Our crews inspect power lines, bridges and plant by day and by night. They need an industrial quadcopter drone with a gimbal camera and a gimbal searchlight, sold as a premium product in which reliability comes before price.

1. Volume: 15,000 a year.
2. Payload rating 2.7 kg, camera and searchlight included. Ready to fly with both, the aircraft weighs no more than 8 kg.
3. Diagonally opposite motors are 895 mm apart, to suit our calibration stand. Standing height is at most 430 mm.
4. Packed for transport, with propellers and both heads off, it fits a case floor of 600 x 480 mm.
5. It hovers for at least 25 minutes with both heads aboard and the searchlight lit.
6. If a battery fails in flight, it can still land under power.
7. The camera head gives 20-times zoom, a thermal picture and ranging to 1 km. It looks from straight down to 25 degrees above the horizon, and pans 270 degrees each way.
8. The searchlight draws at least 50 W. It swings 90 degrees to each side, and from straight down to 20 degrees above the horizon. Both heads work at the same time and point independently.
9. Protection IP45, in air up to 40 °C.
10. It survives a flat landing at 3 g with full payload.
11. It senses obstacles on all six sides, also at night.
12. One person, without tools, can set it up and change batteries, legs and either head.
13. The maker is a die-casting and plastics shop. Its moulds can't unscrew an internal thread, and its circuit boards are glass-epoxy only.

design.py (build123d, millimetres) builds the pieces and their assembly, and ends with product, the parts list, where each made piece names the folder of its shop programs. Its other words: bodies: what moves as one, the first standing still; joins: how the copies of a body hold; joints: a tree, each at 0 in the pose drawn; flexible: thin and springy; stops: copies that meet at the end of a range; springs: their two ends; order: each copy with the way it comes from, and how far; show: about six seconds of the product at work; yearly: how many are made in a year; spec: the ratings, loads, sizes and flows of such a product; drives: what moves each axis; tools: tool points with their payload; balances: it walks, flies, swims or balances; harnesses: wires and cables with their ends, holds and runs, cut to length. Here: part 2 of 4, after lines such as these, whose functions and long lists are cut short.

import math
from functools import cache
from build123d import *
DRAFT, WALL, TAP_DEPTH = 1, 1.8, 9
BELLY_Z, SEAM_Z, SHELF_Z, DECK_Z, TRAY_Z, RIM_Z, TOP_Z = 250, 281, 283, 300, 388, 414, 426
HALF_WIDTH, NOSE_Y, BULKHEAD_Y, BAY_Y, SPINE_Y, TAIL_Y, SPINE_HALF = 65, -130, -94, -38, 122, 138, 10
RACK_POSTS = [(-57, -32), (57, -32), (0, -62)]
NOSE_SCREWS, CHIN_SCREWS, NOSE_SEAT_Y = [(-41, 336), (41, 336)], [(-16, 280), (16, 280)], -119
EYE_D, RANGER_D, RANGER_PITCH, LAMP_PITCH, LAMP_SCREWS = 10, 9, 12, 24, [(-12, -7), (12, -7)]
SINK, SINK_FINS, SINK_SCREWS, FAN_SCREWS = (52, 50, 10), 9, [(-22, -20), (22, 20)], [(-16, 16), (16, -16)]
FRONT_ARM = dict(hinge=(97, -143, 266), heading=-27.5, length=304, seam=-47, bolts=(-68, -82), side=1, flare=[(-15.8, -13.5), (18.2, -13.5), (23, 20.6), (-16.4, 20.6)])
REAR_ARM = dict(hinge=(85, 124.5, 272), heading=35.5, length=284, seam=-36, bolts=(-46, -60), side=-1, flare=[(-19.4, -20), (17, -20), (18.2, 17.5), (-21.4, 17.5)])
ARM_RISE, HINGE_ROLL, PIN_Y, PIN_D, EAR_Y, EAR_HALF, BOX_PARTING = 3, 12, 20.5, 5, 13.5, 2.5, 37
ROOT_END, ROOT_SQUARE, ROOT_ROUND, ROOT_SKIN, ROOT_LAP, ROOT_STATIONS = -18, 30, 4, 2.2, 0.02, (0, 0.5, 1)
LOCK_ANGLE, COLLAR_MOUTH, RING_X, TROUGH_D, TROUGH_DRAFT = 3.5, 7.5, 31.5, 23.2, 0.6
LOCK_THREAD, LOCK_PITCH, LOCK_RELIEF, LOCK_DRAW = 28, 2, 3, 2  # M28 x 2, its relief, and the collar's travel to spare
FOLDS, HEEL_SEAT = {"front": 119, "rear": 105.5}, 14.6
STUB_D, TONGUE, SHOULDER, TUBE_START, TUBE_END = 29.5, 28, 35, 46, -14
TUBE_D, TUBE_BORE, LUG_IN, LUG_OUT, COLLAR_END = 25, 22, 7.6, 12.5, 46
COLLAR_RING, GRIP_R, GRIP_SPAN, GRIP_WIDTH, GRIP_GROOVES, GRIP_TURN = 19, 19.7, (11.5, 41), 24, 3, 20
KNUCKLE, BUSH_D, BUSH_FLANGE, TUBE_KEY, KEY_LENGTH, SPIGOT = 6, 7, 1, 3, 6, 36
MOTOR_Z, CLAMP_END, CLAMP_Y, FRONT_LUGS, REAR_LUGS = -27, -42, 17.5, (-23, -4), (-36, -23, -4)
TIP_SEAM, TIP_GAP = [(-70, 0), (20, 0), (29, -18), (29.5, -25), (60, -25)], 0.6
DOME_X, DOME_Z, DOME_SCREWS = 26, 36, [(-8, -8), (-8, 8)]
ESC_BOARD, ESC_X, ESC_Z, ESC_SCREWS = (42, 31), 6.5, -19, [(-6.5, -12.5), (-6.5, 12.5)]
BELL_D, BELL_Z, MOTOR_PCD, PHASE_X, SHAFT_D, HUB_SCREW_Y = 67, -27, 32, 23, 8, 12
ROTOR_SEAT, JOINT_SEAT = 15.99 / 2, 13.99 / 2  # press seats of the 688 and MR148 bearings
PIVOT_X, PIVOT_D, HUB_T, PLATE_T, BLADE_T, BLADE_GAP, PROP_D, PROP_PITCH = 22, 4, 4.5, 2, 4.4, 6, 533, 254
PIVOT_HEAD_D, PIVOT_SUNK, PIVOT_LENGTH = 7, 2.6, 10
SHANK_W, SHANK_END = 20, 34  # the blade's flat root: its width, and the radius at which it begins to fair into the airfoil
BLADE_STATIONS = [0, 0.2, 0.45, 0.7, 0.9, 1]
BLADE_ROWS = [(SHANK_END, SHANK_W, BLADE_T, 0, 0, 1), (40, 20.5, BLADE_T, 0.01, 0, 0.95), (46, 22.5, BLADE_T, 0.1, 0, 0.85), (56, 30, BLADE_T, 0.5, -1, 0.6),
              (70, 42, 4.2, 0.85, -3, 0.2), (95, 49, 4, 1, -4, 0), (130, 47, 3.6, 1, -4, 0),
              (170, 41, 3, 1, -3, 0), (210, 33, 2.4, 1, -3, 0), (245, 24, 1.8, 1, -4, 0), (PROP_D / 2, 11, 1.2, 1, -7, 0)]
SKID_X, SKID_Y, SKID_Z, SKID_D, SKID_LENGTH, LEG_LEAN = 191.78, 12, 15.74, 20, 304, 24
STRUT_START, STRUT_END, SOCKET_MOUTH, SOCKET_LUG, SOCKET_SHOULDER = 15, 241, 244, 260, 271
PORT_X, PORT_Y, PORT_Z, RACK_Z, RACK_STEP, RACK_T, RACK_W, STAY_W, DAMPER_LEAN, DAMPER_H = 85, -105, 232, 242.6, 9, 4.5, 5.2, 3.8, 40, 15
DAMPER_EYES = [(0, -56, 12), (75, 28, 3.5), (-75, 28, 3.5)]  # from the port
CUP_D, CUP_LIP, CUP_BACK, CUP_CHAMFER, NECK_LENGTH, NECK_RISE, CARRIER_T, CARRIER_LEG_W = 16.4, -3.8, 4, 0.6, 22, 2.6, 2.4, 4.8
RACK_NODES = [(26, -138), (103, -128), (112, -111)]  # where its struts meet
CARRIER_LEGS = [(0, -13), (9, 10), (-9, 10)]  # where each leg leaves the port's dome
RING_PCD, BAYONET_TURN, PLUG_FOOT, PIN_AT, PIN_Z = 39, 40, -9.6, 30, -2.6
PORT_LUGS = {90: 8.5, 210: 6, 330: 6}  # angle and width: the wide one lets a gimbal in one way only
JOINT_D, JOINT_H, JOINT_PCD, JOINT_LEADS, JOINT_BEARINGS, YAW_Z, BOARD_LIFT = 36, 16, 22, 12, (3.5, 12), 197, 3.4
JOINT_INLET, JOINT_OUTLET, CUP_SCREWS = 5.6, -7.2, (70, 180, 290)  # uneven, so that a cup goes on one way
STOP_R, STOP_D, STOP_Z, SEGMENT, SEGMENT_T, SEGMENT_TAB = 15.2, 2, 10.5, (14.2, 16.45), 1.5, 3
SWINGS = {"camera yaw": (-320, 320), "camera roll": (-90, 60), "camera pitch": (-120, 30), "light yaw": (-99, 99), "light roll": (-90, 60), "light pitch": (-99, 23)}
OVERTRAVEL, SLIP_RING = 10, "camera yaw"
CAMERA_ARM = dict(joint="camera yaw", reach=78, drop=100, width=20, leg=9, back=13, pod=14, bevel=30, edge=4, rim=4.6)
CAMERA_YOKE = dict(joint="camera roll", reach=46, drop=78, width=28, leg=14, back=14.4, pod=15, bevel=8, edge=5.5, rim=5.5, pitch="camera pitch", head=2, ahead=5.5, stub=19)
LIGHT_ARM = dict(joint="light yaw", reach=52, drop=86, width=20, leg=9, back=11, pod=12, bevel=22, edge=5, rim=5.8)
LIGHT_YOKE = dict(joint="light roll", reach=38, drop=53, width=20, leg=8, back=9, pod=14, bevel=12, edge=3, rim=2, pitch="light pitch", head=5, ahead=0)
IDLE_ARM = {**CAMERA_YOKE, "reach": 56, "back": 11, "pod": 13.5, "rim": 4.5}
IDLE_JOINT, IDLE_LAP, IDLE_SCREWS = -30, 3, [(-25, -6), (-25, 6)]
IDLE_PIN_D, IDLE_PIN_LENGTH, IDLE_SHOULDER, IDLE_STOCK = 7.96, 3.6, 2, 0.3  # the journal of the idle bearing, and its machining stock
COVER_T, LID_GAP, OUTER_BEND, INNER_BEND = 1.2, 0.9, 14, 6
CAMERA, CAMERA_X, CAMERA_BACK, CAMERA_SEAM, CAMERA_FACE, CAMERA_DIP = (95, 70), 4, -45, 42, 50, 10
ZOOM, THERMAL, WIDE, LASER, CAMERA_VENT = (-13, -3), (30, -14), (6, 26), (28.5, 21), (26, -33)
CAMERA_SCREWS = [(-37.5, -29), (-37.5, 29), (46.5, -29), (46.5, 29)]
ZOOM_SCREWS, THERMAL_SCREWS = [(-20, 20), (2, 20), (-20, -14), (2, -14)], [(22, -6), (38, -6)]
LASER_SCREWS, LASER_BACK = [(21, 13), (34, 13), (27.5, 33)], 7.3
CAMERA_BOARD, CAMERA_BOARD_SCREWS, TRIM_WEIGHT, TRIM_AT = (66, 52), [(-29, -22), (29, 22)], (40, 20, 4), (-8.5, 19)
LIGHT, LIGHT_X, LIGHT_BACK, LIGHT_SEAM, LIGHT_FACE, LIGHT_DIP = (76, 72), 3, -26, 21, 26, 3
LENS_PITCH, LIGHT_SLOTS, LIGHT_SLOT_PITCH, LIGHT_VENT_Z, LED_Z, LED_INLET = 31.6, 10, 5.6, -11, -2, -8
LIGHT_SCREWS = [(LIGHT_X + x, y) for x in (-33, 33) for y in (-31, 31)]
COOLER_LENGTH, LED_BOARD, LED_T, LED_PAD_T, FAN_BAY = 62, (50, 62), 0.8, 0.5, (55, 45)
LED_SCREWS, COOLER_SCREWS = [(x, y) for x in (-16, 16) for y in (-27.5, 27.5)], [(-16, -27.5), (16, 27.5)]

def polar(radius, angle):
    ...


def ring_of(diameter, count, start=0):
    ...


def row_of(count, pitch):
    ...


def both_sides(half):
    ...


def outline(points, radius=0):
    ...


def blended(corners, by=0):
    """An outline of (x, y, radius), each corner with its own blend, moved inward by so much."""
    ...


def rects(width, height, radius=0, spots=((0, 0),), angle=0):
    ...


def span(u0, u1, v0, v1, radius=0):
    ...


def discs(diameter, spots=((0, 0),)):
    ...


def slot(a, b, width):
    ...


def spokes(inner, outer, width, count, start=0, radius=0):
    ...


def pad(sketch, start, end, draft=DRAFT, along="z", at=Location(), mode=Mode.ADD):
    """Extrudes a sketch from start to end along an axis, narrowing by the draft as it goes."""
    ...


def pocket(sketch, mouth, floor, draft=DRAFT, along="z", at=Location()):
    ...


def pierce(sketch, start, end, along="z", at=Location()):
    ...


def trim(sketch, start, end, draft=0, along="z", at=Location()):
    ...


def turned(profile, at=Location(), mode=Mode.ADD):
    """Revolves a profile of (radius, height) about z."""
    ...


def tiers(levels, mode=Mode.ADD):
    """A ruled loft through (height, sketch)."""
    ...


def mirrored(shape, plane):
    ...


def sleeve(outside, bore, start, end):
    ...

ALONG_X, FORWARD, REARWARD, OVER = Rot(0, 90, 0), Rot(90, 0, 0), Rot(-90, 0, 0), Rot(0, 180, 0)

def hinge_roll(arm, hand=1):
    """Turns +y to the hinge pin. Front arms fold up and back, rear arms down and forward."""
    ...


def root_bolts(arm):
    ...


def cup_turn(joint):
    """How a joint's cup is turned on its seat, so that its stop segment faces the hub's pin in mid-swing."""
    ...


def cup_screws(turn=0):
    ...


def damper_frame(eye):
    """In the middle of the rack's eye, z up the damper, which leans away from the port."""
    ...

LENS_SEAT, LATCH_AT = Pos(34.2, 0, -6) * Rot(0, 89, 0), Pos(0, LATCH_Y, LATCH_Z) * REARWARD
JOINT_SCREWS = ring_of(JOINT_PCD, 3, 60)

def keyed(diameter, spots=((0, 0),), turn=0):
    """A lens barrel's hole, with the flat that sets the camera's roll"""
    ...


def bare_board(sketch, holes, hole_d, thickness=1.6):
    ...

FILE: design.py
def make_leg_collar():
    """Bayonet sleeve: its lip lifts the plug's flange through an O-ring, which it squeezes by a fifth."""
    with BuildPart() as collar:
        turned([(12.8, -4.6), (16.4, -4.6), (17.6, -3), (17.6, 3), (17, 4), (17.6, 29.7), (14.55, 29.7), (14.25, -1.2), (12.8, -1.2)])
        lug = SOCKET_LUG - STRUT_END
        track = outline([(-13.5, lug - 2.4), (13.5, lug - 2.4), (13.5, 31), (8, 31), (8, lug + 2.8), (-6, lug + 2), (-13.5, lug + 2)])  # with a ramp
        for turn in (0, 180):
            pierce(track, 6, 19, "y", Rot(0, 0, turn))
    return collar.part


def make_skid_tee():
    with BuildPart() as tee:
        turned([(0, -22), (11.6, -22), (12.4, -12), (12.4, 12), (11.6, 22), (0, 22)], FORWARD)
        turned([(0, 0), (11.8, 0), (14.4, STRUT_START), (14.1, 42), (0, 42)])
        turned([(0, -22), (10.25, -22), (10.05, 0), (10.25, 22), (0, 22)], FORWARD, Mode.SUBTRACT)
        turned([(0, 5), (8, 5), (11, STRUT_START), (12.55, STRUT_START), (12.8, 42), (0, 42)], mode=Mode.SUBTRACT)
    return tee.part


def make_skid_cap():
    grip = SKID_D / 2 - 0.25
    grooves = [point for z in (-13, -8) for point in ((13, z - 1), (12.2, z), (13, z + 1))]
    with BuildPart() as cap:
        turned([(grip, -17), (12, -17), (13, -16), *grooves, (13, 1.5), (11.8, 3), (0, 3.6), (0, 0), (grip, 0)])
    return cap.part


# ---------------------------------------------------------------- arms

def lock_taper(x, proud=0):
    """A point (radius, x) of the cone on which the collar wedges both half tubes together. The root's half stands proud, and is gripped first."""
    return STUB_D / 2 + 0.35 + proud + (TONGUE - 1 - x) * math.tan(math.radians(LOCK_ANGLE)), x


def trough(x, play=0):
    """A point (radius, x) of the root's bore, in which the fitting's inner shell beds."""
    return TROUGH_D / 2 - play + x * math.tan(math.radians(TROUGH_DRAFT)), x


def root_section(arm, share):
    """Where a root's section lies, so far from its square end toward the body, and its four corners."""
    square = ring_of(ROOT_SQUARE * math.sqrt(2), 4, 225)
    corners = [(y + (flared_y - y) * share ** 2, z + (flared_z - z) * share) for (y, z), (flared_y, flared_z) in zip(square, arm["flare"])]
    return ROOT_END + ROOT_LAP + share * (arm["seam"] - ROOT_END - 2 * ROOT_LAP), corners


def root_hollow(arm, share):
    """A section of the room inside a root's skin, which narrows all the way from the seam."""
    x, corners = root_section(arm, share)
    within = lambda skin, flared: math.copysign(min(abs(skin), abs(flared)) - ROOT_SKIN - 0.6 * (1 - share), skin)
    return x, [tuple(map(within, corner, flared)) for corner, flared in zip(corners, arm["flare"])]


def root_webs(by=0):
    """What stays between a root's four corner pockets: the wall of its bore, and a cross of ribs."""
    return rects(25.8 - 2 * by, 25.8 - 2 * by, angle=45) + rects(60, 6.4 - 2 * by) + rects(4 - 2 * by, 60)


def arm_root(arm, machined):
    """Bolts under the frame and flares into the body's skin; its half tube and the fitting's make a whole one inside the collar."""
    roll, inner, seam = hinge_roll(arm), arm["bolts"][1] - 5, arm["seam"]
    neck = both_sides([(5.5, -9), (8, -6), (9.5, 0), (8, 6), (5.5, 9)])
    with BuildPart() as pockets:
        loft([Plane.YZ.offset(x) * outline(corners, 1.5) for x, corners in (root_hollow(arm, share) for share in ROOT_STATIONS)])
        trim(rects(50, 50) - root_webs(), seam - 0.1, ROOT_END - 4, 1, "x")
    with BuildPart() as root:
        loft([Plane.YZ.offset(x) * outline(corners, ROOT_ROUND) for x, corners in (root_section(arm, share) for share in ROOT_STATIONS)])
        ends = [(seam, 0), (seam + 0.45, -32), (ROOT_END - 0.9, -32), (ROOT_END, 0), (ROOT_END - 0.9, 32), (seam + 0.45, 32)]
        trim(outline(ends), -40, 40, along="y", at=Rot(BOX_PARTING, 0, 0))
        add(pockets.part, mode=Mode.SUBTRACT)
        swell = ((inner, 1), (arm["bolts"][0] + 5, 1), (seam + 1, 1.2))
        loft([Plane.YZ.offset(x) * outline([(y * grown, z * grown) for y, z in neck]) for x, grown in swell], ruled=True)
        for x in arm["bolts"]:
            for way in (1, -1):
                pad(slot((x, -EAR_Y), (x, EAR_Y), 8), 0, way * EAR_HALF, HINGE_ROLL + 2)
        turned([(0, -20), (14.2, -20), (14.2, -9), (16.3, -6), *(lock_taper(x, 0.03) for x in (9, TONGUE - 1)), (14.4, TONGUE), (0, TONGUE)], ALONG_X * Rot(0, 0, 30))
        pierce(span(-0.2, 30, 0, 20), -20, 20, at=roll)
        pierce(span(-10, 0, HEEL_SEAT, 20), -9, 9, at=roll)  # clears the knuckle, and stops its heel
        for way in (1, -1):
            pad(slot((0, PIN_Y), (-11, 8), 10), way * LUG_IN, way * LUG_OUT, 0, at=roll)
        bore = [(0, inner), (7, inner), (6.4, seam + 2), (11.1, seam + 5), trough(-2), trough(TONGUE), (0, TONGUE)]
        turned(bore, ALONG_X, Mode.SUBTRACT)
        if machined:
            pierce(discs(PIN_D, [(0, PIN_Y)]), -LUG_OUT, LUG_OUT, at=roll)
            pierce(discs(3.4, root_bolts(arm)), -EAR_HALF, EAR_HALF)
    return root.part


def make_front_root_left(machined=True):
    return arm_root(FRONT_ARM, machined)


def make_front_root_right(machined=True):
    return mirrored(arm_root(FRONT_ARM, machined), Plane.XZ)


def make_rear_root_left(machined=True):
    return arm_root(REAR_ARM, machined)


def make_rear_root_right(machined=True):
    return mirrored(arm_root(REAR_ARM, machined), Plane.XZ)


def make_hinge_fitting(machined=True):
    """Its spigot is bonded in the tube, whose notch a key finds. Its inner shell lies in the root's trough, so lift crosses the fold from metal to metal."""
    end, neck = TUBE_START + SPIGOT, LOCK_THREAD / 2
    groove = [(STUB_D / 2, RING_X - 1.4), (13.4, RING_X - 1.2), (13.4, RING_X + 1.2), (STUB_D / 2, RING_X + 1.4)]  # its O-ring brakes the collar, squeezed 20%
    relief = [(TUBE_D / 2, SHOULDER), (TUBE_D / 2, SHOULDER + LOCK_RELIEF - 0.5), (neck, SHOULDER + LOCK_RELIEF)]
    heel = outline([(0, -5), (-2.5, HEEL_SEAT - PIN_Y), (-6.5, HEEL_SEAT - PIN_Y), (-6.5, -2.5), (-4.5, 2)])  # keeps a folded motor 6 mm off the rear root
    with BuildPart() as fitting:
        turned([(0, 0.2), (14.3, 0.2), (15, 1.5), (15, 6.6), lock_taper(9), lock_taper(TONGUE - 1), (STUB_D / 2, TONGUE), *groove, (STUB_D / 2, SHOULDER - 0.2), *relief,
                (neck, TUBE_START - 1.2), (12.7, TUBE_START - 0.15), (10.9, TUBE_START), (10.9, end - 1), (10.4, end), (0, end)], ALONG_X)
        pierce(span(-1, TONGUE + 0.3, -20, 0), -20, 20)
        turned([(0, 3), trough(3, 0.02), trough(TONGUE + 1, 0.02), (0, TONGUE + 1)], ALONG_X * Rot(0, 0, 90))
        for way in (1, -1):
            pad(discs(11, [(0, PIN_Y)]), 0, way * KNUCKLE, 1.5)
            pad(outline([(0.2, 12), (6, 12), (5, PIN_Y), (0.2, PIN_Y)]), 0, way * KNUCKLE, 1.5)
            pad(heel, 0, way * 4, 1.5, at=Pos(0, PIN_Y, 0) * Rot(0, 0, -FOLDS["front"]))
        pad(span(TUBE_START - 1, TUBE_START + KEY_LENGTH - 1, 10.4, 12.3), -TUBE_KEY / 2, TUBE_KEY / 2, 0)
        turned([(0, 0), (9.8, 0), (9.4, SHOULDER), (8.7, SHOULDER + 5), (9.1, end), (0, end)], ALONG_X * Rot(0, 0, 90), Mode.SUBTRACT)
        pocket(discs(19, [(3, 0)]), 0, TONGUE, 3, "x")  # eases the leads round the fold
        for way in (1, -1):
            pocket(discs(BUSH_D - 1, [(0, PIN_Y)]), way * KNUCKLE, 0, 3)
        if machined:
            pierce(discs(BUSH_D, [(0, PIN_Y)]), -8, 8)
    return fitting.part


def make_arm_collar(machined=True):
    """Its thread draws it onto the cone of both half tubes, and takes up what swelling and creep give; z runs out along the arm."""
    start, core, (low, high) = SHOULDER + LOCK_DRAW, (LOCK_THREAD - LOCK_PITCH) / 2, GRIP_SPAN
    with BuildPart() as grips:
        turned([(17.2, low), (GRIP_R, low + 2), (GRIP_R, high - 4), (17.2, high)], Rot(0, 0, 90))
        trim(span(-GRIP_WIDTH / 2, GRIP_WIDTH / 2, low - 1, high + 1, 4), 12, GRIP_R + 1, 8, "x")
        pocket(rects(2, high - low - 9, 0.9, [(y, (low + high) / 2 - 1) for y in row_of(GRIP_GROOVES, 5.2)]), GRIP_R + 0.2, 16, 5, "x")
        mirror(about=Plane.YZ)
    ring = [(COLLAR_RING - 0.6, COLLAR_MOUTH), (COLLAR_RING, COLLAR_MOUTH + 0.5), (COLLAR_RING, COLLAR_MOUTH + 2.5), (18, COLLAR_MOUTH + 3.2)]
    with BuildPart() as collar:
        turned([lock_taper(COLLAR_MOUTH), *ring, (17.7, COLLAR_END - 2), (16, COLLAR_END), (core + 0.05, COLLAR_END), (core - 0.05, start), (14.94, start), lock_taper(TONGUE - 1)], Rot(0, 0, 90))
        add(grips.part)
        if machined:
            pierce(discs(LOCK_THREAD), start, COLLAR_END)
    return collar.part


def make_arm_tube(arm):
    """Cut and notched by its supplier: one notch for the fitting's key, and one each for the left and the right arm's motor mount"""
    end = arm["length"] + TUBE_END
    with BuildPart() as tube:
        add(sleeve(TUBE_D, TUBE_BORE, TUBE_START, end).moved(ALONG_X))
        for x, turn in ((TUBE_START, Rot(90, 0, 0)), *((end, hinge_roll(arm, hand).inverse()) for hand in (1, -1))):
            pierce(rects(2 * KEY_LENGTH, TUBE_KEY + 0.06, 1, [(x, 0)]), -9, -14, at=turn)
    return tube.part


def clamp_spots(lugs):
    return [(x, way * (CLAMP_Y if x < TUBE_END else CLAMP_Y + 2)) for x in lugs for way in (-1, 1)]


def below_seam(lift=0):
    return outline([*((x + lift, z + lift) for x, z in TIP_SEAM), (60 + lift, -60), (lift - 70, -60)])


def motor_mount(lugs, machined):
    floor = MOTOR_Z + 2
    with BuildPart() as mount:
        pad(span(-18, 33, -18, 18, 4), 0, MOTOR_Z)
        pad(discs(29.6), CLAMP_END, -17, 0, "x")
        trim(below_seam(), -30, 30, along="y")
        for x in lugs:
            pad(slot(*clamp_spots([x]), 6.6), 0, -10, 2)
        pocket(span(-16, 40, -16, 16, 2.5), 0, floor)
        pierce(discs(TUBE_D + 0.2), CLAMP_END, TUBE_END, "x")  # with a glue line of 0.1
        pad(span(TUBE_END - KEY_LENGTH + 1, -16, -TUBE_KEY / 2, TUBE_KEY / 2), -13, -TUBE_BORE / 2, 0)  # sets the rotor's axis
        bosses = [(ESC_X + x, y) for x, y in ESC_SCREWS]
        pad(discs(4.8, bosses), floor, ESC_Z)
        if machined:
            pierce(discs(2, bosses), ESC_Z, floor)
            pierce(discs(3, clamp_spots(lugs)), 0, -10)
        pierce(discs(20.1), MOTOR_Z, floor)
        pierce(discs(3.4, ring_of(MOTOR_PCD, 4, 45)), MOTOR_Z, floor)
        pierce(slot((PHASE_X, -3), (PHASE_X, 3), 12), MOTOR_Z, floor)  # the phase leads stand clear of its edge
    return mount.part


def make_front_motor_mount(machined=True):
    return motor_mount(FRONT_LUGS, machined)


def make_rear_motor_mount(machined=True):
    return motor_mount(REAR_LUGS, machined)


def make_tip_seal():
    """Lies on the mount's rim from the tube round to the tube, and is squeezed by a third"""
    with BuildPart() as seal:
        pad(span(-17.6, 32.4, -17.6, 17.6, 3.6), MOTOR_Z, 2, 0)
        pierce(span(-16.2, 31, -16.2, 16.2, 2.2), MOTOR_Z, 2)
        trim(below_seam(1.5 * TIP_GAP) - below_seam(), -30, 30, along="y")
        pierce(discs(TUBE_D), CLAMP_END, TUBE_END, "x")
    return seal.part


def tip_cover(lugs, mast):
    """Pinches the tube, as its lugs stay clear of the mount's, and rises to a mast through rows of (height, inner x, outer x, half width)."""
    wall, top = 1.6, mast[-1][0]
    with BuildPart() as cover:
        skin = tiers([(z, span(-18.4 + by, 33.5 - out, by - 18.5, 18.5 - by, 4)) for z, by, out in ((-25, 0, 0), (10, 0.6, 0.6), (16, 4, 3))])
        tiers([(z, span(x0, x1, -half, half, 3)) for z, x0, x1, half in mast])
        pad(discs(29.6), CLAMP_END, -14, 0, "x")
        pierce(below_seam(TIP_GAP), -30, 30, "y")
        for x in lugs:
            pad(slot(*clamp_spots([x]), 6.6), TIP_GAP, 8, 2)
        tiers([(z, span(-16.4 + by, 31.7 - out, by - 16.7, 16.7 - by, 2.4)) for z, by, out in ((-25, 0, 0), (9.4, 0.6, 0.6), (14.2, 3.4, 3))], Mode.SUBTRACT)
        tiers([(min(z, top - wall), span(x0 + wall, x1 - wall, wall - half, half - wall, 1.5)) for z, x0, x1, half in mast], Mode.SUBTRACT)
        add(pad(discs(9, clamp_spots(lugs[-1:])), 15, TIP_GAP, mode=Mode.PRIVATE) & skin, mode=Mode.ADD)
        pad(rects(38, 26.6, 4, [(-1.5, 0)]), -1.6, 0, 20, at=LENS_SEAT)  # the lamp's bezel
        pierce(discs(TUBE_D), CLAMP_END, TUBE_END, "x")
        pocket(discs(6.2, clamp_spots(lugs)), 18, 8)
        pocket(discs(3.5, clamp_spots(lugs)), 0, 8, 0.6)
        pierce(span(-9, 9, -19, 7, 2), 29, 36, "x")
    return cover.part

def make_fin_cover():
    """The fin stands a step in from its foot, which has a boss toward the body."""
    with BuildPart() as cover:
        add(tip_cover(FRONT_LUGS, [(8, 9, 32.6, 17.4), (28, 14, 32.3, 16.4), (28.4, 14.4, 31.9, 16), (40, 16.7, 31.7, 15.2), (82, 19, 31, 12.5), (85, 20, 30.2, 10.5)]))
        add(pad(discs(7, [(12.5, 0)]), 15, 26, 2, mode=Mode.PRIVATE) & pad(outline([(0, 15), (11.5, 15), (14.3, 26), (0, 26)]), -5, 5, 0, "y", mode=Mode.PRIVATE))
    return cover.part


def make_dome_cover():
    with BuildPart() as cover:
        add(tip_cover(REAR_LUGS, [(8, 3, 32.6, 17.4), (DOME_Z, 11, 32, 15)]))
        bosses = [(DOME_X + x, y) for x, y in DOME_SCREWS]
        pad(discs(4.8, bosses), DOME_Z - 1, DOME_Z - 7)
        pierce(discs(1.7, bosses), DOME_Z, DOME_Z - 6)
        pierce(slot((DOME_X - 9, 0), (DOME_X, 0), 7), DOME_Z, DOME_Z - 2)
    return cover.part


def make_dome_base():
    with BuildPart() as base:
        turned([(0, 0), (23.5, 0), (24.5, 2), (22.8, 2), (22.6, 4.5), (21.2, 4.5), (21, 2), (0, 2)])
        pierce(slot((-9, 0), (0, 0), 7), 0, 2)
        pierce(discs(2.4, DOME_SCREWS), 0, 2)
    return base.part


def make_dome():
    with BuildPart() as room:
        pad(discs(45.8), 0, 35.4, 4.5)
        fillet(room.edges().sort_by(Axis.Z)[-1], 3.4)
    with BuildPart() as dome:
        pad(discs(49), 0, 37, 4.5)
        fillet(dome.edges().sort_by(Axis.Z)[-1], 5)
        add(room.part, mode=Mode.SUBTRACT)
    return dome.part


def make_arm_lens():
    with BuildPart() as lens:
        pad(rects(32, 23, 4), 0, 1, 0)
        pad(rects(32, 23, 4), 1, 3, 30)
        pad(rects(25.8, 17.8, 2), 0, -1.5, 0)
        pocket(rects(22.6, 14.6, 1.5), -1.5, 1.2, 5)
    return lens.part


# Profiles of the turned pieces: (radius, height), outside and bore
BASE_OUTSIDE = [(9.7, 1), (10, 0.7), (10, 0), (32, 0), (33, -1), (33, -3), (22, -3), (20.5, -4.5), (12.5, -4.5), (12.5, -7.5), (11, -7.5), (11, -17.5), (10.5, -18)]
BASE_BORE = [(8.3, 1), (ROTOR_SEAT, 0.7), (ROTOR_SEAT, -4), (7, -4), (7, -13), (ROTOR_SEAT, -13), (ROTOR_SEAT, -17.7), (8.3, -18)]
BASE_VENTS = ring_of(54, 8)[1:]
BELL_OUTSIDE = [(32, -17.5), (32.27, -17.8), (32.27, -19.5), (32.7, -19.5), (33.5, -20.5), (33.5, -23), (32.5, -24), (23, -24), (21.5, BELL_Z)]
BELL_BORE = [(31, -17.5), (31, -22.3), (4.3, -22.3), (4, -22.6), (4, BELL_Z)]
BELL_VENT_D, BELL_VENTS = 6, ring_of(55, 8)  # rain drains and cooling air leaves through them
SHAFT_OUTSIDE = [(3.6, 3.7), (4, 3.3), (4, -18), (5.2, -18), (5.2, -22.3), (8.03 / 2, -22.3), (8.03 / 2, -29), (3.6, -29.5)]
CLIP_GROOVE = (6, 1.5, 2.25)


def make_motor_base():
    with BuildPart() as base:
        turned(BASE_OUTSIDE + BASE_BORE[::-1])
        pierce(discs(3, ring_of(MOTOR_PCD, 4, 45)), 0, -5)
        pierce(discs(8, BASE_VENTS), 0, -5)
        pierce(discs(12, [(PHASE_X, 0)]), 0, -5)
    return base.part


def make_motor_bell():
    with BuildPart() as bell:
        turned(BELL_OUTSIDE + BELL_BORE[::-1])
        pierce(discs(3, [(0, -HUB_SCREW_Y), (0, HUB_SCREW_Y)]), -22, BELL_Z)
        pierce(discs(BELL_VENT_D, BELL_VENTS), -22, BELL_Z)
    return bell.part


def make_motor_shaft():
    diameter, low, high = CLIP_GROOVE
    with BuildPart() as shaft:
        turned([(0, SHAFT_OUTSIDE[0][1]), *SHAFT_OUTSIDE, (0, SHAFT_OUTSIDE[-1][1])])
        turned([(diameter / 2, low), (5, low), (5, high), (diameter / 2, high)], mode=Mode.SUBTRACT)
    return shaft.part


PIVOTS, HUB_SCREWS = [(-PIVOT_X, 0), (PIVOT_X, 0)], [(0, -HUB_SCREW_Y), (0, HUB_SCREW_Y)]
HUB_PLAN = both_sides([(6, -17.5), (29, -5.5), (29, 5.5), (6, 17.5)])


def make_propeller_hub(machined=True):
    """A blade's 800 N pull lies on its pivot's plain shoulder, in double shear between hub and plate."""
    with BuildPart() as hub:
        pad(outline(HUB_PLAN, 5), 0, -HUB_T, 2)
        pad(discs(9, HUB_SCREWS), -HUB_T, -HUB_T - BLADE_GAP, 2)
        if machined:
            pierce(discs(8.1), 0, -HUB_T)
            pierce(discs(PIVOT_D, PIVOTS), 0, -HUB_T)
        pocket(discs(PIVOT_HEAD_D + 0.4, PIVOTS), 0, -PIVOT_SUNK, 2)
        pocket(discs(3.9, HUB_SCREWS), -HUB_T - BLADE_GAP, 0, 1.5)
    return hub.part


def make_propeller_plate():
    with BuildPart() as plate:
        pad(outline(HUB_PLAN, 5), 0, PLATE_T, 0)
        pierce(discs(10), 0, PLATE_T)
        pierce(discs(3.4, HUB_SCREWS), 0, PLATE_T)
        pierce(discs(PIVOT_D + 0.1, PIVOTS), 0, PLATE_T)
    return plate.part


def blade_line(row, face, overhang=0):
    """Points along a section from trailing to leading edge: face 1 is the back, -1 the thrust face, 0 the camber line."""
    radius, chord, thick, share, sweep, fullness = row
    slope, points = math.tan(share * math.atan(PROP_PITCH / (2 * math.pi * radius))), []
    for u in BLADE_STATIONS:
        y, swell = (u - 0.5) * chord, fullness + (1 - fullness) * math.sin(math.pi * u ** 1.6)
        points.append(Vector(radius - PIVOT_X + overhang, y + sweep, y * slope + share * 0.14 * chord * u * (1 - u) + face * (0.48 + (thick / 2 - 0.48) * swell)))
    return points


@cache
def make_blade_ccw():
    """A flat shank, as wide and thick as the pivot's eye, fairs into the airfoil; its twist begins outside the hub, so that it folds."""
    sections = []
    for row in BLADE_ROWS:
        back, thrust = blade_line(row, 1), blade_line(row, -1)
        skins = [Edge.make_spline(line, parameters=BLADE_STATIONS) for line in (back, thrust)]
        sections.append(Face(Wire([skins[0], Edge.make_line(back[-1], thrust[-1]), skins[1], Edge.make_line(thrust[0], back[0])])))
    with BuildPart() as blade:
        loft(sections)
        pad(discs(SHANK_W) + span(0, SHANK_END - PIVOT_X, -SHANK_W / 2, SHANK_W / 2), -BLADE_T / 2, BLADE_T / 2, 0)
        pierce(discs(4.2), -3, 3)
    return blade.part


def make_blade_cw():
    return mirrored(make_blade_ccw(), Plane.XZ)


# ---------------------------------------------------------------- payload rack

def rack_eyes():
    return [Pos(hand * PORT_X, PORT_Y, PORT_Z) * damper_frame(eye) for hand in (1, -1) for eye in DAMPER_EYES]


def carrier_eyes():
    return [damper_frame(eye) * Pos(0, 0, -DAMPER_H - 3) for eye in DAMPER_EYES]


def rack_level(lift):
    """The rack's underside from front to rear, raised by lift."""
    return [(-200, RACK_Z + lift), (-124, RACK_Z + lift), (-110, RACK_Z - RACK_STEP + lift), (20, RACK_Z - RACK_STEP + lift)]


def damper_cup(frame):
    """A round cup on a floor 3 thick: the damper beds in its mouth, at -z, and the screw's head in its back. Both are dished so that they leave the die."""
    rim, mouth = CUP_D / 2, 3.3 - CUP_LIP
    turned([(0, CUP_LIP), (rim - 0.7, CUP_LIP), (rim, CUP_LIP + CUP_CHAMFER), (rim, CUP_BACK - CUP_CHAMFER), (rim - 0.9, CUP_BACK), (0, CUP_BACK)], frame)
    turned([(0, -1.5), (4.8, -1.5), (mouth + 0.1, CUP_LIP - 0.1), (mouth + 0.1, -DAMPER_H), (0, -DAMPER_H)], frame, Mode.SUBTRACT)
    turned([(0, 1.5), (3.1, 1.5), (19.6, 18), (0, 18)], frame, Mode.SUBTRACT)


def toward(start, end):
    """A frame on the floor at start, x toward end."""
    return Pos(*start) * Rot(0, 0, math.degrees(math.atan2(end[1] - start[1], end[0] - start[0])))


def make_payload_rack(machined=True):
    front, outer, inner = [(PORT_X + x, PORT_Y + y) for x, y, z in DAMPER_EYES]
    (nave, hip, knee), low = RACK_NODES, RACK_Z - RACK_STEP
    struts = [((0, nave[1]), nave), (nave, front), (front, hip), (hip, knee), (knee, outer), ((24, -130), (24, -97)), ((24, -97), inner)]
    stays = [(outer, RACK_POSTS[1]), ((38, -142.5), hip), ((24, hip[1]), hip)]
    bars, cups = [(*ends, RACK_W) for ends in struts] + [(*ends, STAY_W) for ends in stays], {front: RACK_Z, outer: low, inner: low}
    bar = lambda a, b, width: pad(slot(a, b, width), low, BELLY_Z, mode=Mode.PRIVATE)
    with BuildPart() as rack:
        for a, b, width in bars:
            add(bar(a, b, width))
        pad(span(-5, 27, nave[1], -125.4, 1), low, RACK_Z + RACK_T)
        trim(outline(rack_level(0) + rack_level(RACK_T)[::-1]), 0, 200, along="x")
        # Each neck rises over the damper, onto its cup's flank
        for a, b, width in bars:
            for cup, other in ((a, b), (b, a)):
                if cup in cups:
                    neck = outline([(4, 1), (NECK_LENGTH, 1), (NECK_LENGTH, RACK_T), (8, RACK_T + NECK_RISE), (4, RACK_T + NECK_RISE)])
                    add(bar(a, b, width) & pad(neck, -width, width, 0, "y", Pos(0, 0, cups[cup]) * toward(cup, other), Mode.PRIVATE))
        for end in (RACK_T, -2.4):
            pad(span(4, 14, -RACK_W / 2, RACK_W / 2), 0, end, at=Pos(0, 0, low) * toward(inner, RACK_POSTS[2]))
        for frame in rack_eyes()[:3]:
            damper_cup(frame)
        mirror(about=Plane.YZ)
        pad(discs(11, RACK_POSTS), low, BELLY_Z)
        pocket(discs(7, RACK_POSTS), low, BELLY_Z - 2.4)
        pierce(discs(3.4, RACK_POSTS), low, BELLY_Z)
        # An open frame shares the nose's two lower screws: two buttressed legs, a cross bar and two lugs
        x, z = CHIN_SCREWS[1]
        pad(outline(both_sides([(25, RACK_Z + 1), (x + 4.6, z + 4), (x - 4.2, z + 4), (x - 5, z - 2)]), 1.4), NOSE_Y, NOSE_Y - 3, 0, "y")
        pierce(outline(both_sides([(19.6, BELLY_Z + 0.6), (17, z - 5.5)]), 2), NOSE_Y, NOSE_Y - 3, "y")
        wedge = pad(outline([(NOSE_Y - 2, RACK_Z + 2), (nave[1] - 2, RACK_Z + 2), (NOSE_Y - 2, z)]), -30, 30, 0, "x", mode=Mode.PRIVATE)
        for hand in (1, -1):
            add(wedge & pad(slot((hand * 22.8, RACK_Z), (hand * 19, z), 3.2), NOSE_Y - 2, nave[1] - 3, 2, "y", mode=Mode.PRIVATE))
        pierce(discs(3.4, CHIN_SCREWS), NOSE_Y, NOSE_Y - 3, "y")
        for frame in rack_eyes() if machined else []:
            pierce(discs(3.4), -3, 3, at=frame)
    return rack.part


def carrier_level(lift):
    """The top of a carrier's legs from side to side, raised by lift."""
    return both_sides([(24, CARRIER_T + lift), (52, lift - 5.8), (100, lift - 5.8)][::-1])


def make_port_carrier(machined=True):
    """Hangs on three dampers and holds one gimbal port. Its legs are deep at the port and slim at the cups."""
    with BuildPart() as carrier:
        for start, frame in zip(CARRIER_LEGS, carrier_eyes()):
            x, y, z = frame.position
            reach, heading = math.dist(start, (x, y)), toward(start, (x, y))
            side = pad(outline([(0, 5), (0, -4), (reach - 8, z - 1.2), (reach, z - 1.2), (reach, 5)]), -5, 5, 0, "y", heading, Mode.PRIVATE)
            add(side & pad(slot(start, (x, y), CARRIER_LEG_W), CARRIER_T + 1, -14, mode=Mode.PRIVATE))
        trim(outline([*carrier_level(0), (-100, -20), (100, -20)]), -60, 60, along="y")
        pocket(discs(45), -8, 0, 3)  # clears the port's ring
        turned([(0, 0), (21.4, 0), (21.5, CARRIER_T), (15.5, CARRIER_T), (14.5, 8), (12.5, 9.6), (0, 9.6)])
        for start, frame in zip(CARRIER_LEGS, carrier_eyes()):
            heading = toward(start, (frame.position.X, frame.position.Y))
            gusset = pad(outline([(-1, 0.5), (20, 0.5), (9, 4.6), (-1, 7)]), -5, 5, 0, "y", heading, Mode.PRIVATE)  # carries the leg's bending into the dome
            add(gusset & pad(span(-2, 22, -1.9, 1.9), 0, 8, 2, at=heading, mode=Mode.PRIVATE))
            damper_cup(frame * OVER)
            if machined:
                pierce(discs(3.4), -3, 3, at=frame)
        turned([(0, 0), (13.6, 0), (12.6, 7.6), (0, 7.6)], mode=Mode.SUBTRACT)
        pierce(discs(18.2), 7, 10)  # the lead's plug passes it
        pierce(discs(2.4, ring_of(RING_PCD, 3, 90)), 0, 3)
    return carrier.part


def make_port_ring(machined=True):
    """The port's bayonet: three lugs enter its notches and turn up a ramp onto the flange, which draws the plug against its O-ring."""
    floor = -4.8
    with BuildPart() as ring:
        turned([(17.5, 0), (21.5, 0), (21.3, -6), (20.5, -6.8), (15.6, -6.8), (15.2, -6.4), (15.2, floor), (15.3, -0.6), (17.4, -0.6)])
        for lug, width in PORT_LUGS.items():  # each lug's track, with a stop at both ends
            half, entry = width / 2 + 0.3, Rot(0, 0, lug + BAYONET_TURN)
            ends = [(Rot(0, 0, lug + turn) * Pos(x, y)).position for turn, x, y in ((0, 11, -half), (0, 24, -half), (BAYONET_TURN, 24, half + 0.2), (BAYONET_TURN, 11, half + 0.2))]
            track = pad(outline([(end.X, end.Y) for end in ends]), 0, floor, mode=Mode.PRIVATE)
            add(track & pad(discs(34.4), 0, floor, mode=Mode.PRIVATE), mode=Mode.SUBTRACT)
            notch = outline([(half, -7), (half, floor), (-half - 1.8, floor), (-half, floor - 0.6), (-half, -7)])
            add(pad(notch, 13, 18, 0, "x", entry, Mode.PRIVATE) & pad(discs(33.8), -7, 0, 0, mode=Mode.PRIVATE), mode=Mode.SUBTRACT)
        if machined:
            pierce(discs(2, ring_of(RING_PCD, 3, 90)), 0, -7)
            pierce(discs(3, [(0, PIN_Z)]), -14, -23, "y", Rot(0, 0, PIN_AT))
    return ring.part


def make_port_plug(machined=True):
    """Lid of the yaw housing, with the bayonet's lugs; z = 0 is the carrier's underside."""
    board, entry = YAW_Z + JOINT_H + BOARD_LIFT + 1 - PORT_Z, Rot(0, 0, PIN_AT - BAYONET_TURN)
    with BuildPart() as plug:
        for lug, width in PORT_LUGS.items():
            pad(spokes(13.6, 17, width, 1, lug) & discs(33.3), -4.8, -2, 0)
        turned([(8.2, PLUG_FOOT), (18.5, PLUG_FOOT), (18.5, -8.05), (17, -8.05), (17, -7.2), (15.1, -7.2), (15, -0.8), (14.6, -0.3), (8.2, -0.3)])
        pocket(discs(26.8) & span(-14, 14, -12, 14), -0.3, -7, 1.7, at=entry)
        pierce(outline([(-13, 0), (-16, 0), (-16, -4)]), -9, 9, "x", entry)  # a ramp pushes the release pin aside on the way in
        pad(discs(4.8, JOINT_SCREWS), PLUG_FOOT, board, 1.5)
        pocket(discs(2.6, JOINT_SCREWS), board, -7)
        if machined:
            pierce(discs(2, [(0, PIN_Z)]), -12, -16, "y", Rot(0, 0, PIN_AT))
    return plug.part


def stator_seat(at=Location()):
    """Cuts a floor, from z = 0 up, for a joint's hub, and stands the driver board's bosses on it."""
    pad(discs(4.8, JOINT_SCREWS), 1, BOARD_LIFT, 0, at=at)
    pierce(discs(16.1), 0, 3, at=at)
    pierce(slot((0, 0), (JOINT_LEADS, 0), 5.5), 0, 3, at=at)
    pierce(slot((0, 0), (0, 7.5), 4), 0, 3, at=at)  # clears the angle sensor
    pierce(discs(3.4, [(JOINT_OUTLET, y) for y in (-4, 4)]), 0, 3, at=at)  # clears the outermost soldered leads
    pierce(discs(2.5, JOINT_SCREWS), 0, BOARD_LIFT, at=at)


def rotor_seat(joint, at=Location()):
    pierce(discs(11.1), 0, -2.5, at=at)
    pierce(discs(2.5, cup_screws(cup_turn(joint))), 0, -2.5, at=at)


def make_yaw_housing():
    top = PORT_Z + PLUG_FOOT - YAW_Z - JOINT_H
    with BuildPart() as housing:
        turned([(0, 0), (18.25, 0), (18.5, top), (16.9, top), (16.5, WALL), (0, WALL)])
        stator_seat()
    return housing.part


# ---------------------------------------------------------------- gimbals

# The joint: its rotor's face is z = 0, its stator's z = JOINT_H
HUB_OUTSIDE = [(7.8, 16.8), (8, 16.6), (8, 16), (17.6, 16), (18, 15.6), (18, 12.8), (9, 12.8), (9, STOP_Z), (8, STOP_Z), (8, 3.7), (7.8, 3.5)]
HUB_BORE = [(7.2, 16.8), (JOINT_SEAT, 16.6), (JOINT_SEAT, 12), (6.3, 12), (6.3, 7.5), (JOINT_SEAT, 7.5), (JOINT_SEAT, 3.7), (7.2, 3.5)]
CUP_OUTSIDE = [(17.7, 12.4), (18, 12.1), (18, 0.4), (17.6, 0)]
CUP_BORE = [(16.8, 12.4), (16.5, 12.1), (16.5, 4), (15.5, 4), (15.5, 3), (4, 3), (4, 0)]
SPINDLE_OUTSIDE = [(3.8, 18.2), (7.97 / 2, 17.9), (7.97 / 2, 0), (5.5, 0), (5.5, -0.7), (5.2, -1)]
SPINDLE_BORE = [(3.35, 18.2), (3, 17.6), (3, -0.2), (3.6, -1)]  # both mouths are eased for the leads
SNAP_GROOVE = (7.5, 16, 16.7)  # its ring hangs the link on the upper bearing


def make_joint_hub():
    with BuildPart() as hub:
        turned(HUB_OUTSIDE + HUB_BORE[::-1])
        pierce(discs(2, JOINT_SCREWS), JOINT_H, 12)
        pierce(discs(4.5, [(JOINT_LEADS, 0)]), JOINT_H, 12)
        pierce(discs(STOP_D, [(-STOP_R, 0)]), JOINT_H, 12)
    return hub.part


def make_joint_cup():
    with BuildPart() as cup:
        turned(CUP_OUTSIDE + CUP_BORE[::-1])
        pierce(discs(2, cup_screws()), 0, 3)
        pierce(spokes(16, 19, SEGMENT_TAB, 1), STOP_Z, JOINT_H)
    return cup.part


def make_joint_shaft():
    diameter, low, high = SNAP_GROOVE
    with BuildPart() as shaft:
        turned(SPINDLE_OUTSIDE + SPINDLE_BORE[::-1])
        turned([(diameter / 2, low), (5, low), (5, high), (diameter / 2, high)], mode=Mode.SUBTRACT)
    return shaft.part


def segment_reach(joint):
    """How far a stop segment runs each way from its tab, in degrees."""
    low, high = SWINGS[joint]
    return 180 - (high - low) / 2 - OVERTRAVEL - math.degrees(math.asin(STOP_D / 2 / STOP_R))


def make_stop_segment(joint):
    """Keyed in the cup's rim; the hub's pin meets its two ends."""
    (inner, outer), reach = SEGMENT, segment_reach(joint)
    with BuildPart() as segment:
        add(sleeve(2 * outer, 2 * inner, 0, SEGMENT_T))
        trim(outline([(0, 0), *(polar(2 * outer, angle) for angle in row_of(5, reach / 2))]), 0, SEGMENT_T)
        pad(spokes(outer - 1, JOINT_D / 2 - 0.1, SEGMENT_TAB - 0.1, 1), 0, SEGMENT_T, 0)
    return segment.part


def pod_frame(size):
    """On an elbow's stator seat, z into the pod, x toward the bend."""
    return Pos(size["reach"], 0, -size["drop"]) * ALONG_X * Rot(0, 0, 180)


def elbow_back(size, by=0):
    """The two bends of an elbow's outer line, moved inward by so much."""
    x, corner = size["reach"] + size["back"] + COVER_T, size["back"] + size["leg"] + size["bevel"] - 14.4
    shift = by * math.tan(math.radians(22.5))
    return [(x - corner - shift, -by, OUTER_BEND - by), (x - by, -corner - shift, OUTER_BEND - by)]


def cover_seam(size, by=0):
    """Where an elbow's cover begins on the first leg, and on the pod."""
    return elbow_back(size)[0][0] - 3.5 + by, elbow_back(size, size["edge"] + 0.2 - by)[1][0]


def behind_seam(size, by=0):
    """All that belongs to an elbow's cover, seen from its side."""
    (tip, seam), bends, foot = cover_seam(size, by), elbow_back(size, size["edge"] + 0.2 - by), -size["drop"] - 60
    return blended([(0, 60, 0), (0, bends[0][1], 0), *bends, (seam, foot, 0), (seam + 60, foot, 0), (seam + 60, 60, 0)]) & span(tip, seam + 60, foot, 60)


def elbow_belly(size, out=0):
    x, z, bevel = size["reach"] + out, out - size["leg"], size["bevel"] + 0.6 * out
    return [(x, -size["drop"] - 22), (x, z - bevel), (x - bevel, z)]


def elbow_bar(size, wall=0, start=0):
    """An elbow's bent bar, its back rounded over; or the room that a wall leaves behind that back."""
    reach, drop, leg, bevel, half, bends = size["reach"], size["drop"], size["leg"], size["bevel"], size["width"] / 2 - wall, elbow_back(size, wall)
    on_flank = lambda edge: abs(edge.center().Y) > half - 0.01 and edge.center().X > start + 0.01 and edge.center().Z > 0.01 - drop
    with BuildPart() as bar:
        pad(blended([(start, -wall, 0), *bends, (bends[1][0], -drop, 0), (start, -drop, 0)]), -half, half, 0, "y")
        fillet(bar.edges().filter_by(on_flank), size["edge"] - wall)
        if not wall:
            under = -leg - COVER_T
            pierce(blended([(start - 1, under, 0), (reach - bevel + COVER_T, under, 3), (reach, -leg - bevel, INNER_BEND), (reach, -drop - 1, 0), (start - 1, -drop - 1, 0)]), -20, 20, "y")
            fillet(bar.edges(Select.LAST).filter_by(on_flank), 1)
    return bar.part


def pod_drum(size, start, wall=0, draft=DRAFT):
    """The round pod on an elbow's second axis, or the room that a wall leaves in it."""
    with BuildPart() as drum:
        pad(discs(JOINT_D - 2 * wall, [(0, -size["drop"])]), start, size["reach"] + size["pod"] + COVER_T - wall, draft, "x")
        fillet(drum.edges().group_by(Axis.X)[-1], size["rim"] - wall)
    return drum.part


def leg_section(size, wall, top):
    """The room in an elbow's second leg and pod, seen along the pod's axis."""
    half = size["width"] / 2 - wall
    return discs(JOINT_D - 2 * wall, [(0, -size["drop"])]) + span(-half, half, -size["drop"], top, size["edge"] - wall)


def cover_screw(size):
    return size["width"] / 2 - size["edge"] - 1.6, 25 - size["drop"]


def elbow(size, machined, start=0):
    """A hollow arm from one joint's rotor (z = 0) to the next one's stator, its wire way open on two sides."""
    reach, drop, leg, half, wall = size["reach"], size["drop"], size["leg"], size["width"] / 2, 1.5
    bend, seam, (x, z) = reach - size["bevel"], cover_seam(size)[1], cover_screw(size)
    with BuildPart() as first_way:
        pad(span(wall - size.get("stub", 0), bend - 2, wall - half, half - wall), -leg, -WALL, 2)
        fillet(first_way.edges().group_by(Axis.Z)[-1].filter_by(Axis.X), size["edge"] - WALL)
    with BuildPart() as second_way:
        pad(leg_section(size, 1.3, -1.4), seam + 0.5, bend - 6, 0.7, "x")
        trim(outline([*elbow_belly(size, WALL), (0, WALL - leg), (0, 0), (seam + 1, 0), (seam + 1, -drop - 22)]), -20, 20, along="y")
        pocket(slot((x, z), (half, z), 5), reach + 1, seam + 1, 1, "x")
    with BuildPart() as arm:
        add(elbow_bar(size, start=start))
        pierce(behind_seam(size), -20, 20, "y")
        pierce(span(start - 1, bend - 0.3, -20, 20), -leg, -leg - 2)  # the lid's bed
        pad(discs(JOINT_D), 0, -leg, 0)
        pad(discs(JOINT_D, [(0, -drop)]), reach, seam, 0, "x")
        pocket(discs(JOINT_D - 2 * wall), -leg, -WALL, 2)
        add([first_way.part, second_way.part], mode=Mode.SUBTRACT)
        if machined:
            pierce(discs(2, [(x, z)]), seam, seam - 5.5, "x")
        rotor_seat(size["joint"])
        stator_seat(pod_frame(size))
    return arm.part


def pod_cover(size):
    """The rounded back of an elbow's second leg and the cap of its pod. Three ribs locate it, and one sunk screw holds it."""
    seam, screw, pod = cover_seam(size)[1], [cover_screw(size)], Pos(0, 0, -size["drop"])
    with BuildPart() as room:
        add([elbow_bar(size, COVER_T), pod_drum(size, seam - 1, COVER_T)])
        pocket(slot(*screw, (size["width"] / 2, screw[0][1]), 6.6), seam - 1, seam + 10, 1, "x")
        pocket(spokes(15.2, JOINT_D / 2, 1.2, 3, 30), seam - 1, seam + 10, 1, "x", pod)
    with BuildPart() as cover:
        add(elbow_bar(size))
        trim(behind_seam(size), -20, 20, along="y")
        add(pod_drum(size, seam))
        add(room.part, mode=Mode.SUBTRACT)
        pad(spokes(15.3, JOINT_D / 2 - 1.45, 1.1, 3, 30), seam, seam - 1.5, 3, "x", pod)
        pocket(discs(4.7, screw), seam + 8, seam + COVER_T, 1, "x")
        pierce(discs(2.4, screw), seam, seam + 2, "x")
    return cover.part


def leg_cover(size):
    end, half, leg = size["reach"] - size["bevel"] - LID_GAP, size["width"] / 2, size["leg"]
    with BuildPart() as cover:
        pad(discs(JOINT_D) + span(0.3 - size.get("stub", 0), end, -half, half), -leg, -leg - COVER_T, 0)
        fillet(cover.edges().group_by(Axis.Z)[0].sort_by(Axis.X)[:-1], 1)
        pad(discs(2.4, ring_of(JOINT_D - 5.7, 4)[1:]), -leg, COVER_T - leg, 3)
    return cover.part


def make_camera_arm(machined=True):
    return elbow(CAMERA_ARM, machined)


def make_light_arm(machined=True):
    return elbow(LIGHT_ARM, machined)


def make_light_yoke(machined=True):
    return elbow(LIGHT_YOKE, machined)


def make_camera_yoke(machined=True):
    """Its bar runs on past the roll joint as a stub, with a lap for the idle arm."""
    with BuildPart() as yoke:
        add(elbow(CAMERA_YOKE, machined, IDLE_JOINT))
        pocket(span(IDLE_JOINT - 2, 0.3 - CAMERA_YOKE["stub"], -20, 20), -CAMERA_YOKE["leg"], -IDLE_LAP, 1.5)
        pierce(discs(2.9, IDLE_SCREWS), 0, -IDLE_LAP)
    return yoke.part


def make_idle_arm(machined=True):
    """The yoke's other side, drawn half a turn round, with the pin for the head's bearing."""
    size = IDLE_ARM
    reach, drop, stub, floor = size["reach"], size["drop"], size["stub"], size["reach"] + size["pod"] + COVER_T - WALL
    seat, stock = reach - IDLE_SHOULDER, 0 if machined else IDLE_STOCK
    r, end = IDLE_PIN_D / 2 + stock, seat - IDLE_PIN_LENGTH
    with BuildPart() as room:
        add([elbow_bar(size, WALL), pod_drum(size, reach - 1, WALL)])
        trim(span(-12.1, 12.1, -drop, -7, 1.5) + discs(JOINT_D, [(0, -drop)]), stub, floor + 1, 0.8, "x")
    with BuildPart() as arm:
        add([elbow_bar(size, start=stub + 0.2), pod_drum(size, reach, draft=0)])
        pierce(span(0, 0.2 - IDLE_JOINT, -20, 20), 0, -IDLE_LAP)
        add(room.part, mode=Mode.SUBTRACT)
        turned([(0, floor + 1), (5.2, floor + 1), (4.6, seat), (r, seat), (r, end + 0.4 + stock), (3.6, end), (0, end)], Pos(0, 0, -drop) * ALONG_X)
        pocket(discs(4.6, [(0, -drop)]), end, floor, 2, "x")
        if machined:
            pierce(discs(2.5, [(-x, y) for x, y in IDLE_SCREWS]), -IDLE_LAP, -10)
    return arm.part


def make_camera_arm_cover():
    return pod_cover(CAMERA_ARM)


def make_camera_yoke_cover():
    return pod_cover(CAMERA_YOKE)


def make_light_arm_cover():
    return pod_cover(LIGHT_ARM)


def make_light_yoke_cover():
    return pod_cover(LIGHT_YOKE)


def make_camera_arm_lid():
    return leg_cover(CAMERA_ARM)


def make_camera_yoke_lid():
    return leg_cover(CAMERA_YOKE)


def make_light_arm_lid():
    return leg_cover(LIGHT_ARM)


def make_light_yoke_lid():
    return leg_cover(LIGHT_YOKE)


def pitch_seat(yoke):
    """Where the pitch joint's rotor lies in a head."""
    return Pos(JOINT_H - yoke["reach"] - yoke["head"], 0, yoke["ahead"]) * Rot(0, -90, 0)


def well_wall(z):
    """The drafted wall that the pitch joint is screwed to, at z ahead of the axis."""
    return WALL - z * math.tan(math.radians(0.6))


def head_shell(size, centre, back, seam, yoke, screws):
    """A cup with a well for the pitch joint in one side and a driver's hatch in the other."""
    (width, height), wall, seat = size, 1.5, pitch_seat(yoke).position.X
    left, right, ahead = centre - width / 2, centre + width / 2, yoke["ahead"]
    with BuildPart() as room:
        pad(rects(width - 2 * wall, height - 2 * wall, 6.5, [(centre, 0)]), seam, back + wall, 0.8)
        fillet(room.edges().group_by(Axis.Z)[0], 2.5)
        well = outline(both_sides([(20.7, back), (20, ahead + 8), (9, ahead + 20.2)]))
        add(pad(well, left - 1, seat + 3, 0, "x", mode=Mode.PRIVATE) & pad(span(left - 9, seat + well_wall(back - ahead), -30, 30), back, seam + 3, 0.6, mode=Mode.PRIVATE), mode=Mode.SUBTRACT)
        post = 2.4 + (seam - back) * math.tan(math.radians(0.6))
        pocket(rects(20 + 2 * post, 20 + 2 * post, post, [(x + math.copysign(10, x), y + math.copysign(10, y)) for x, y in screws]), back, seam, 0.6)
    with BuildPart() as shell:
        pad(rects(width, height, 8, [(centre, 0)]), seam, back, 0.8)
        fillet(shell.edges().group_by(Axis.Z)[0], 4)
        pad(discs(33, [(0, ahead)]), right - 1.5, right, 0, "x")
        add(room.part, mode=Mode.SUBTRACT)
        pocket(slot((0, ahead), (0, back - 20), JOINT_D + 1.6), left, seat, 1.5, "x")
        rotor_seat(yoke["pitch"], pitch_seat(yoke))
        pierce(discs(28, [(0, ahead)]), right - 4, right, "x")
    return shell.part


def make_camera_housing(machined=True):
    floor, bottom = CAMERA_BACK + 1.5, -CAMERA[1] / 2
    with BuildPart() as housing:
        add(head_shell(CAMERA, CAMERA_X, CAMERA_BACK, CAMERA_SEAM, CAMERA_YOKE, CAMERA_SCREWS))
        bosses = [(x + CAMERA_X + 4, y) for x, y in CAMERA_BOARD_SCREWS]
        pad(discs(5, bosses), floor, floor + 5, 2)
        pierce(rects(TRIM_WEIGHT[0] + 0.4, TRIM_WEIGHT[1] + 0.4, 1, [TRIM_AT]), floor, floor - 0.3)
        if machined:
            pierce(discs(2, bosses), floor + 5, CAMERA_BACK)
            pierce(discs(2, CAMERA_SCREWS), CAMERA_SEAM, CAMERA_SEAM - 7)
        pierce(discs(2.5, ZOOM_SCREWS + THERMAL_SCREWS), bottom, bottom + 4, "y")
        pierce(discs(2.5, LASER_SCREWS), -bottom, -bottom - 4, "y")
        pierce(rects(1.6, 10, 0, [(CAMERA_VENT[0] + x, CAMERA_VENT[1]) for x in row_of(9, 3.2)]), bottom, bottom + 4, "y")
    return housing.part


def bezel_shell(size, centre, seam, face, screws):
    with BuildPart() as bezel:
        pad(rects(*size, 8, [(centre, 0)]), seam, face, 2)
        chamfer(bezel.edges().group_by(Axis.Z)[-1], 1.2)
        pocket(rects(size[0] - 3.4, size[1] - 3.4, 6.3, [(centre, 0)]), seam, face - 2.5, 3)
        pad(discs(7, screws), face - 2, seam, 2)
        pierce(discs(4.4, screws), face, face - 2.4)
        pocket(discs(2.7, screws), seam, face, 1.5)
    return bezel.part


def make_camera_bezel():
    face = CAMERA_FACE
    with BuildPart() as bezel:
        add(bezel_shell(CAMERA, CAMERA_X, CAMERA_SEAM, face, CAMERA_SCREWS))
        pad(discs(52, [ZOOM]), face, face + 2, 20)
        pad(rects(31, 24, 3.5, [LASER]), face, face + 1.5, 15)
        pad(discs(13, [WIDE]), face, face + 1.5, 15)
        pocket(discs(46.4, [ZOOM]), face + 2, face - 0.5, 3)
        pierce(discs(43, [ZOOM]), face, face - 2.5)
        pocket(rects(28.4, 21.4, 2.2, [LASER]), face + 2, face, 3)
        pierce(rects(25, 18, 2, [LASER]), face, face - 2.5)
        pocket(keyed(EYE_D + 0.3, [WIDE]), face + 2, face - 2.5)
        pocket(discs(30, [THERMAL]), face, face - 2.5, 25)
    return bezel.part


def make_side_cap():
    """Closes a head's hatch; on the camera it holds the idle bearing."""
    with BuildPart() as cap:
        turned([(7.04, 0.5), (7.3, 1.2), (15.5, 1.2), (16, 0), (13.95, 0), (13.95, -1.5), (12.4, -1.5), (12.3, -0.3), (8.7, -0.3), (8.5, -5.7), (0, -5.7), (0, -4.3), (6.3, -4.3), (6.3, -3.5), (7.04, -3.5)])
    return cap.part


def light_wall(turn):
    """On the searchlight's drafted bottom wall, or turned to its top one: y toward the back, z inward."""
    return Pos(LIGHT_X, 0, 0) * Rot(0, 0, turn) * Pos(0, -LIGHT[1] / 2, LIGHT_SEAM) * Rot(-89.2, 0, 0)

def make_light_housing(machined=True):
    """A fan in its back blows into the cooler, and the air leaves above and below. The fan's bay is"""
    floor, half, (width, height), middle = LIGHT_BACK + 1.5, LIGHT[1] / 2, FAN_BAY, Pos(LIGHT_X, 0, 0)
    with BuildPart() as housing:
        add(head_shell(LIGHT, LIGHT_X, LIGHT_BACK, LIGHT_SEAM, LIGHT_YOKE, LIGHT_SCREWS))
        pad(rects(width, height, 4), LIGHT_BACK, LIGHT_BACK - 10, 1.5, at=middle)
        pocket(rects(width - 3, height - 3, 2.5), floor, floor - 10, 1.5, at=middle)
        for x in row_of(7, 4.8):
            pierce(rects(3.2, 2 * math.sqrt(17 ** 2 - x ** 2) - 2, 1.2, [(x, 0)]), LIGHT_BACK - 10, floor, at=middle)
        if machined:
            pierce(discs(2, LIGHT_SCREWS), LIGHT_SEAM, LIGHT_SEAM - 7)
        pierce(discs(2.9, COOLER_SCREWS + FAN_SCREWS), LIGHT_BACK - 10, floor, at=middle)
        for turn, way in ((0, -1), (180, 1)):
            pierce(rects(4, 20, 0.8, [(LIGHT_X + x, LIGHT_VENT_Z) for x in row_of(LIGHT_SLOTS, LIGHT_SLOT_PITCH)]), way * half, way * (half - 3), "y")
            pierce(span(-29.3, 29.3, 6, 42) - span(-28.5, 28.5, 6.8, 43), -1, 0.3, at=light_wall(turn))  # the line round the vent's panel
    return housing.part


def lens_spots():
    return [(LIGHT_X + x, y) for x in row_of(2, LENS_PITCH) for y in row_of(2, LENS_PITCH)]


def make_light_bezel():
    with BuildPart() as bezel:
        add(bezel_shell(LIGHT, LIGHT_X, LIGHT_SEAM, LIGHT_FACE, LIGHT_SCREWS))
        pierce(rects(66, 65, 15, [(LIGHT_X, 0)]), LIGHT_FACE, LIGHT_FACE - 1)
        pierce(discs(30, lens_spots()), LIGHT_FACE, LIGHT_FACE - 2.5)
        pierce(discs(3, [(LIGHT_X, 0)]), LIGHT_FACE, LIGHT_FACE - 1.4)
    return bezel.part


def cooler_section():
    """The searchlight's heat sink, fins to the rear; the two thick ones take its screws."""
    groove = [(LED_INLET + x, z) for x, z in ((2.5, 0), (2, -2.2), (-2, -2.2), (-2.5, 0))]  # clears the board's soldered leads
    tip, points = LIGHT_BACK + 1.5 - LED_Z, [(26, -4), (26, 0), *groove, (-26, 0), (-26, -4)]
    for x, t in [(-21.6, 1.2), (-16, 4.6), *[(x, 1.2) for x in row_of(7, 3.6)], (16, 4.6), (21.6, 1.2)]:
        points += [(x - t / 2, -4), (x - t / 2, tip), (x + t / 2, tip), (x + t / 2, -4)]
    return points


def make_light_cooler():
    tip = LIGHT_BACK + 1.5 - LED_Z
    with BuildPart() as cooler:
        pad(outline(cooler_section()), -COOLER_LENGTH / 2, COOLER_LENGTH / 2, 0, "y")
        pierce(discs(2.5, LED_SCREWS), 0, -7)
        pierce(discs(2.5, COOLER_SCREWS + FAN_SCREWS), tip, tip + 7)
    return cooler.part


def make_thermal_pad():
    """Ceramic-filled silicone sheet, 6 W/mK, between the LED board and the cooler."""
    with BuildPart() as sheet:
        add(bare_board(rects(*LED_BOARD, 3), LED_SCREWS, 3, LED_PAD_T))
        pierce(slot((LED_INLET, -4.5), (LED_INLET, 4.5), 4), 0, LED_PAD_T)
    return sheet.part


# ---------------------------------------------------------------- bought parts

# Head's diameter and height, and the key's size
HEADS = {"ISO4762 M2": (3.8, 2, 1.5), "ISO4762 M2.5": (4.5, 2.5, 2), "ISO4762 M3": (5.5, 3, 2.5), "ISO7045 M2": (4, 1.6, 1.3), "ISO7380 M2.5": (4.7, 1.4, 1.5),
         "ISO7380 M3": (5.7, 1.65, 2), "ISO7380 M4": (7.6, 2.2, 2.5), "TAPPING 2.2": (4.2, 1.8, 1.5), "TAPPING 2.9": (5.5, 2.4, 2)}


def hexagon(flats):
    return outline(ring_of(flats / math.cos(math.pi / 6), 6))


def make_screw(name):
    kind, length = name.split("x")
    (head, height, key), r, length = HEADS[kind], float(kind.split()[1].lstrip("M")) / 2, float(length)
    point = [(0.2 * r, -length), (r, 1.6 * r - length)] if "TAPPING" in kind else [(0.76 * r, -length), (r, 0.24 * r - length)]
    crown = [(head / 2, 0.9 * height), (0.45 * head, height)] if "4762" in kind else [(head / 2, 0.2 * height), (0.42 * head, 0.65 * height), (0.26 * head, height)]
    with BuildPart() as screw:
        turned([(0, -length), *point, (r, 0), (head / 2, 0), *crown, (0, height)])
        pierce(hexagon(key), height, 0.45 * height)
    return screw.part


def make_shoulder_screw(shoulder, length, thread, tail):
    with BuildPart() as screw:
        turned([(0, -length - tail), (thread / 2 - 0.3, -length - tail), (thread / 2, 0.3 - length - tail), (thread / 2, -length), (shoulder / 2 - 0.02, -length),
                (shoulder / 2 - 0.02, 0), (0.85 * shoulder, 0), (0.85 * shoulder, 2), (0.75 * shoulder, 2.5), (0, 2.5)])
        pierce(hexagon(thread - 1), 2.5, 0.6)
    return screw.part


def make_lock_nut(size, flats, height):
    with BuildPart() as nut:
        pad(hexagon(flats), 0, 0.8 * size, 0)
        pad(discs(flats - 0.4), 0.8 * size, height, 0)
        pierce(discs(size), 0, height)
    return nut.part


def make_hinge_bush():
    with BuildPart() as bush:
        turned([(2.5, BUSH_FLANGE), (5.25, BUSH_FLANGE), (5.25, 0), (BUSH_D / 2, 0), (BUSH_D / 2, -5), (2.5, -5)])
    return bush.part
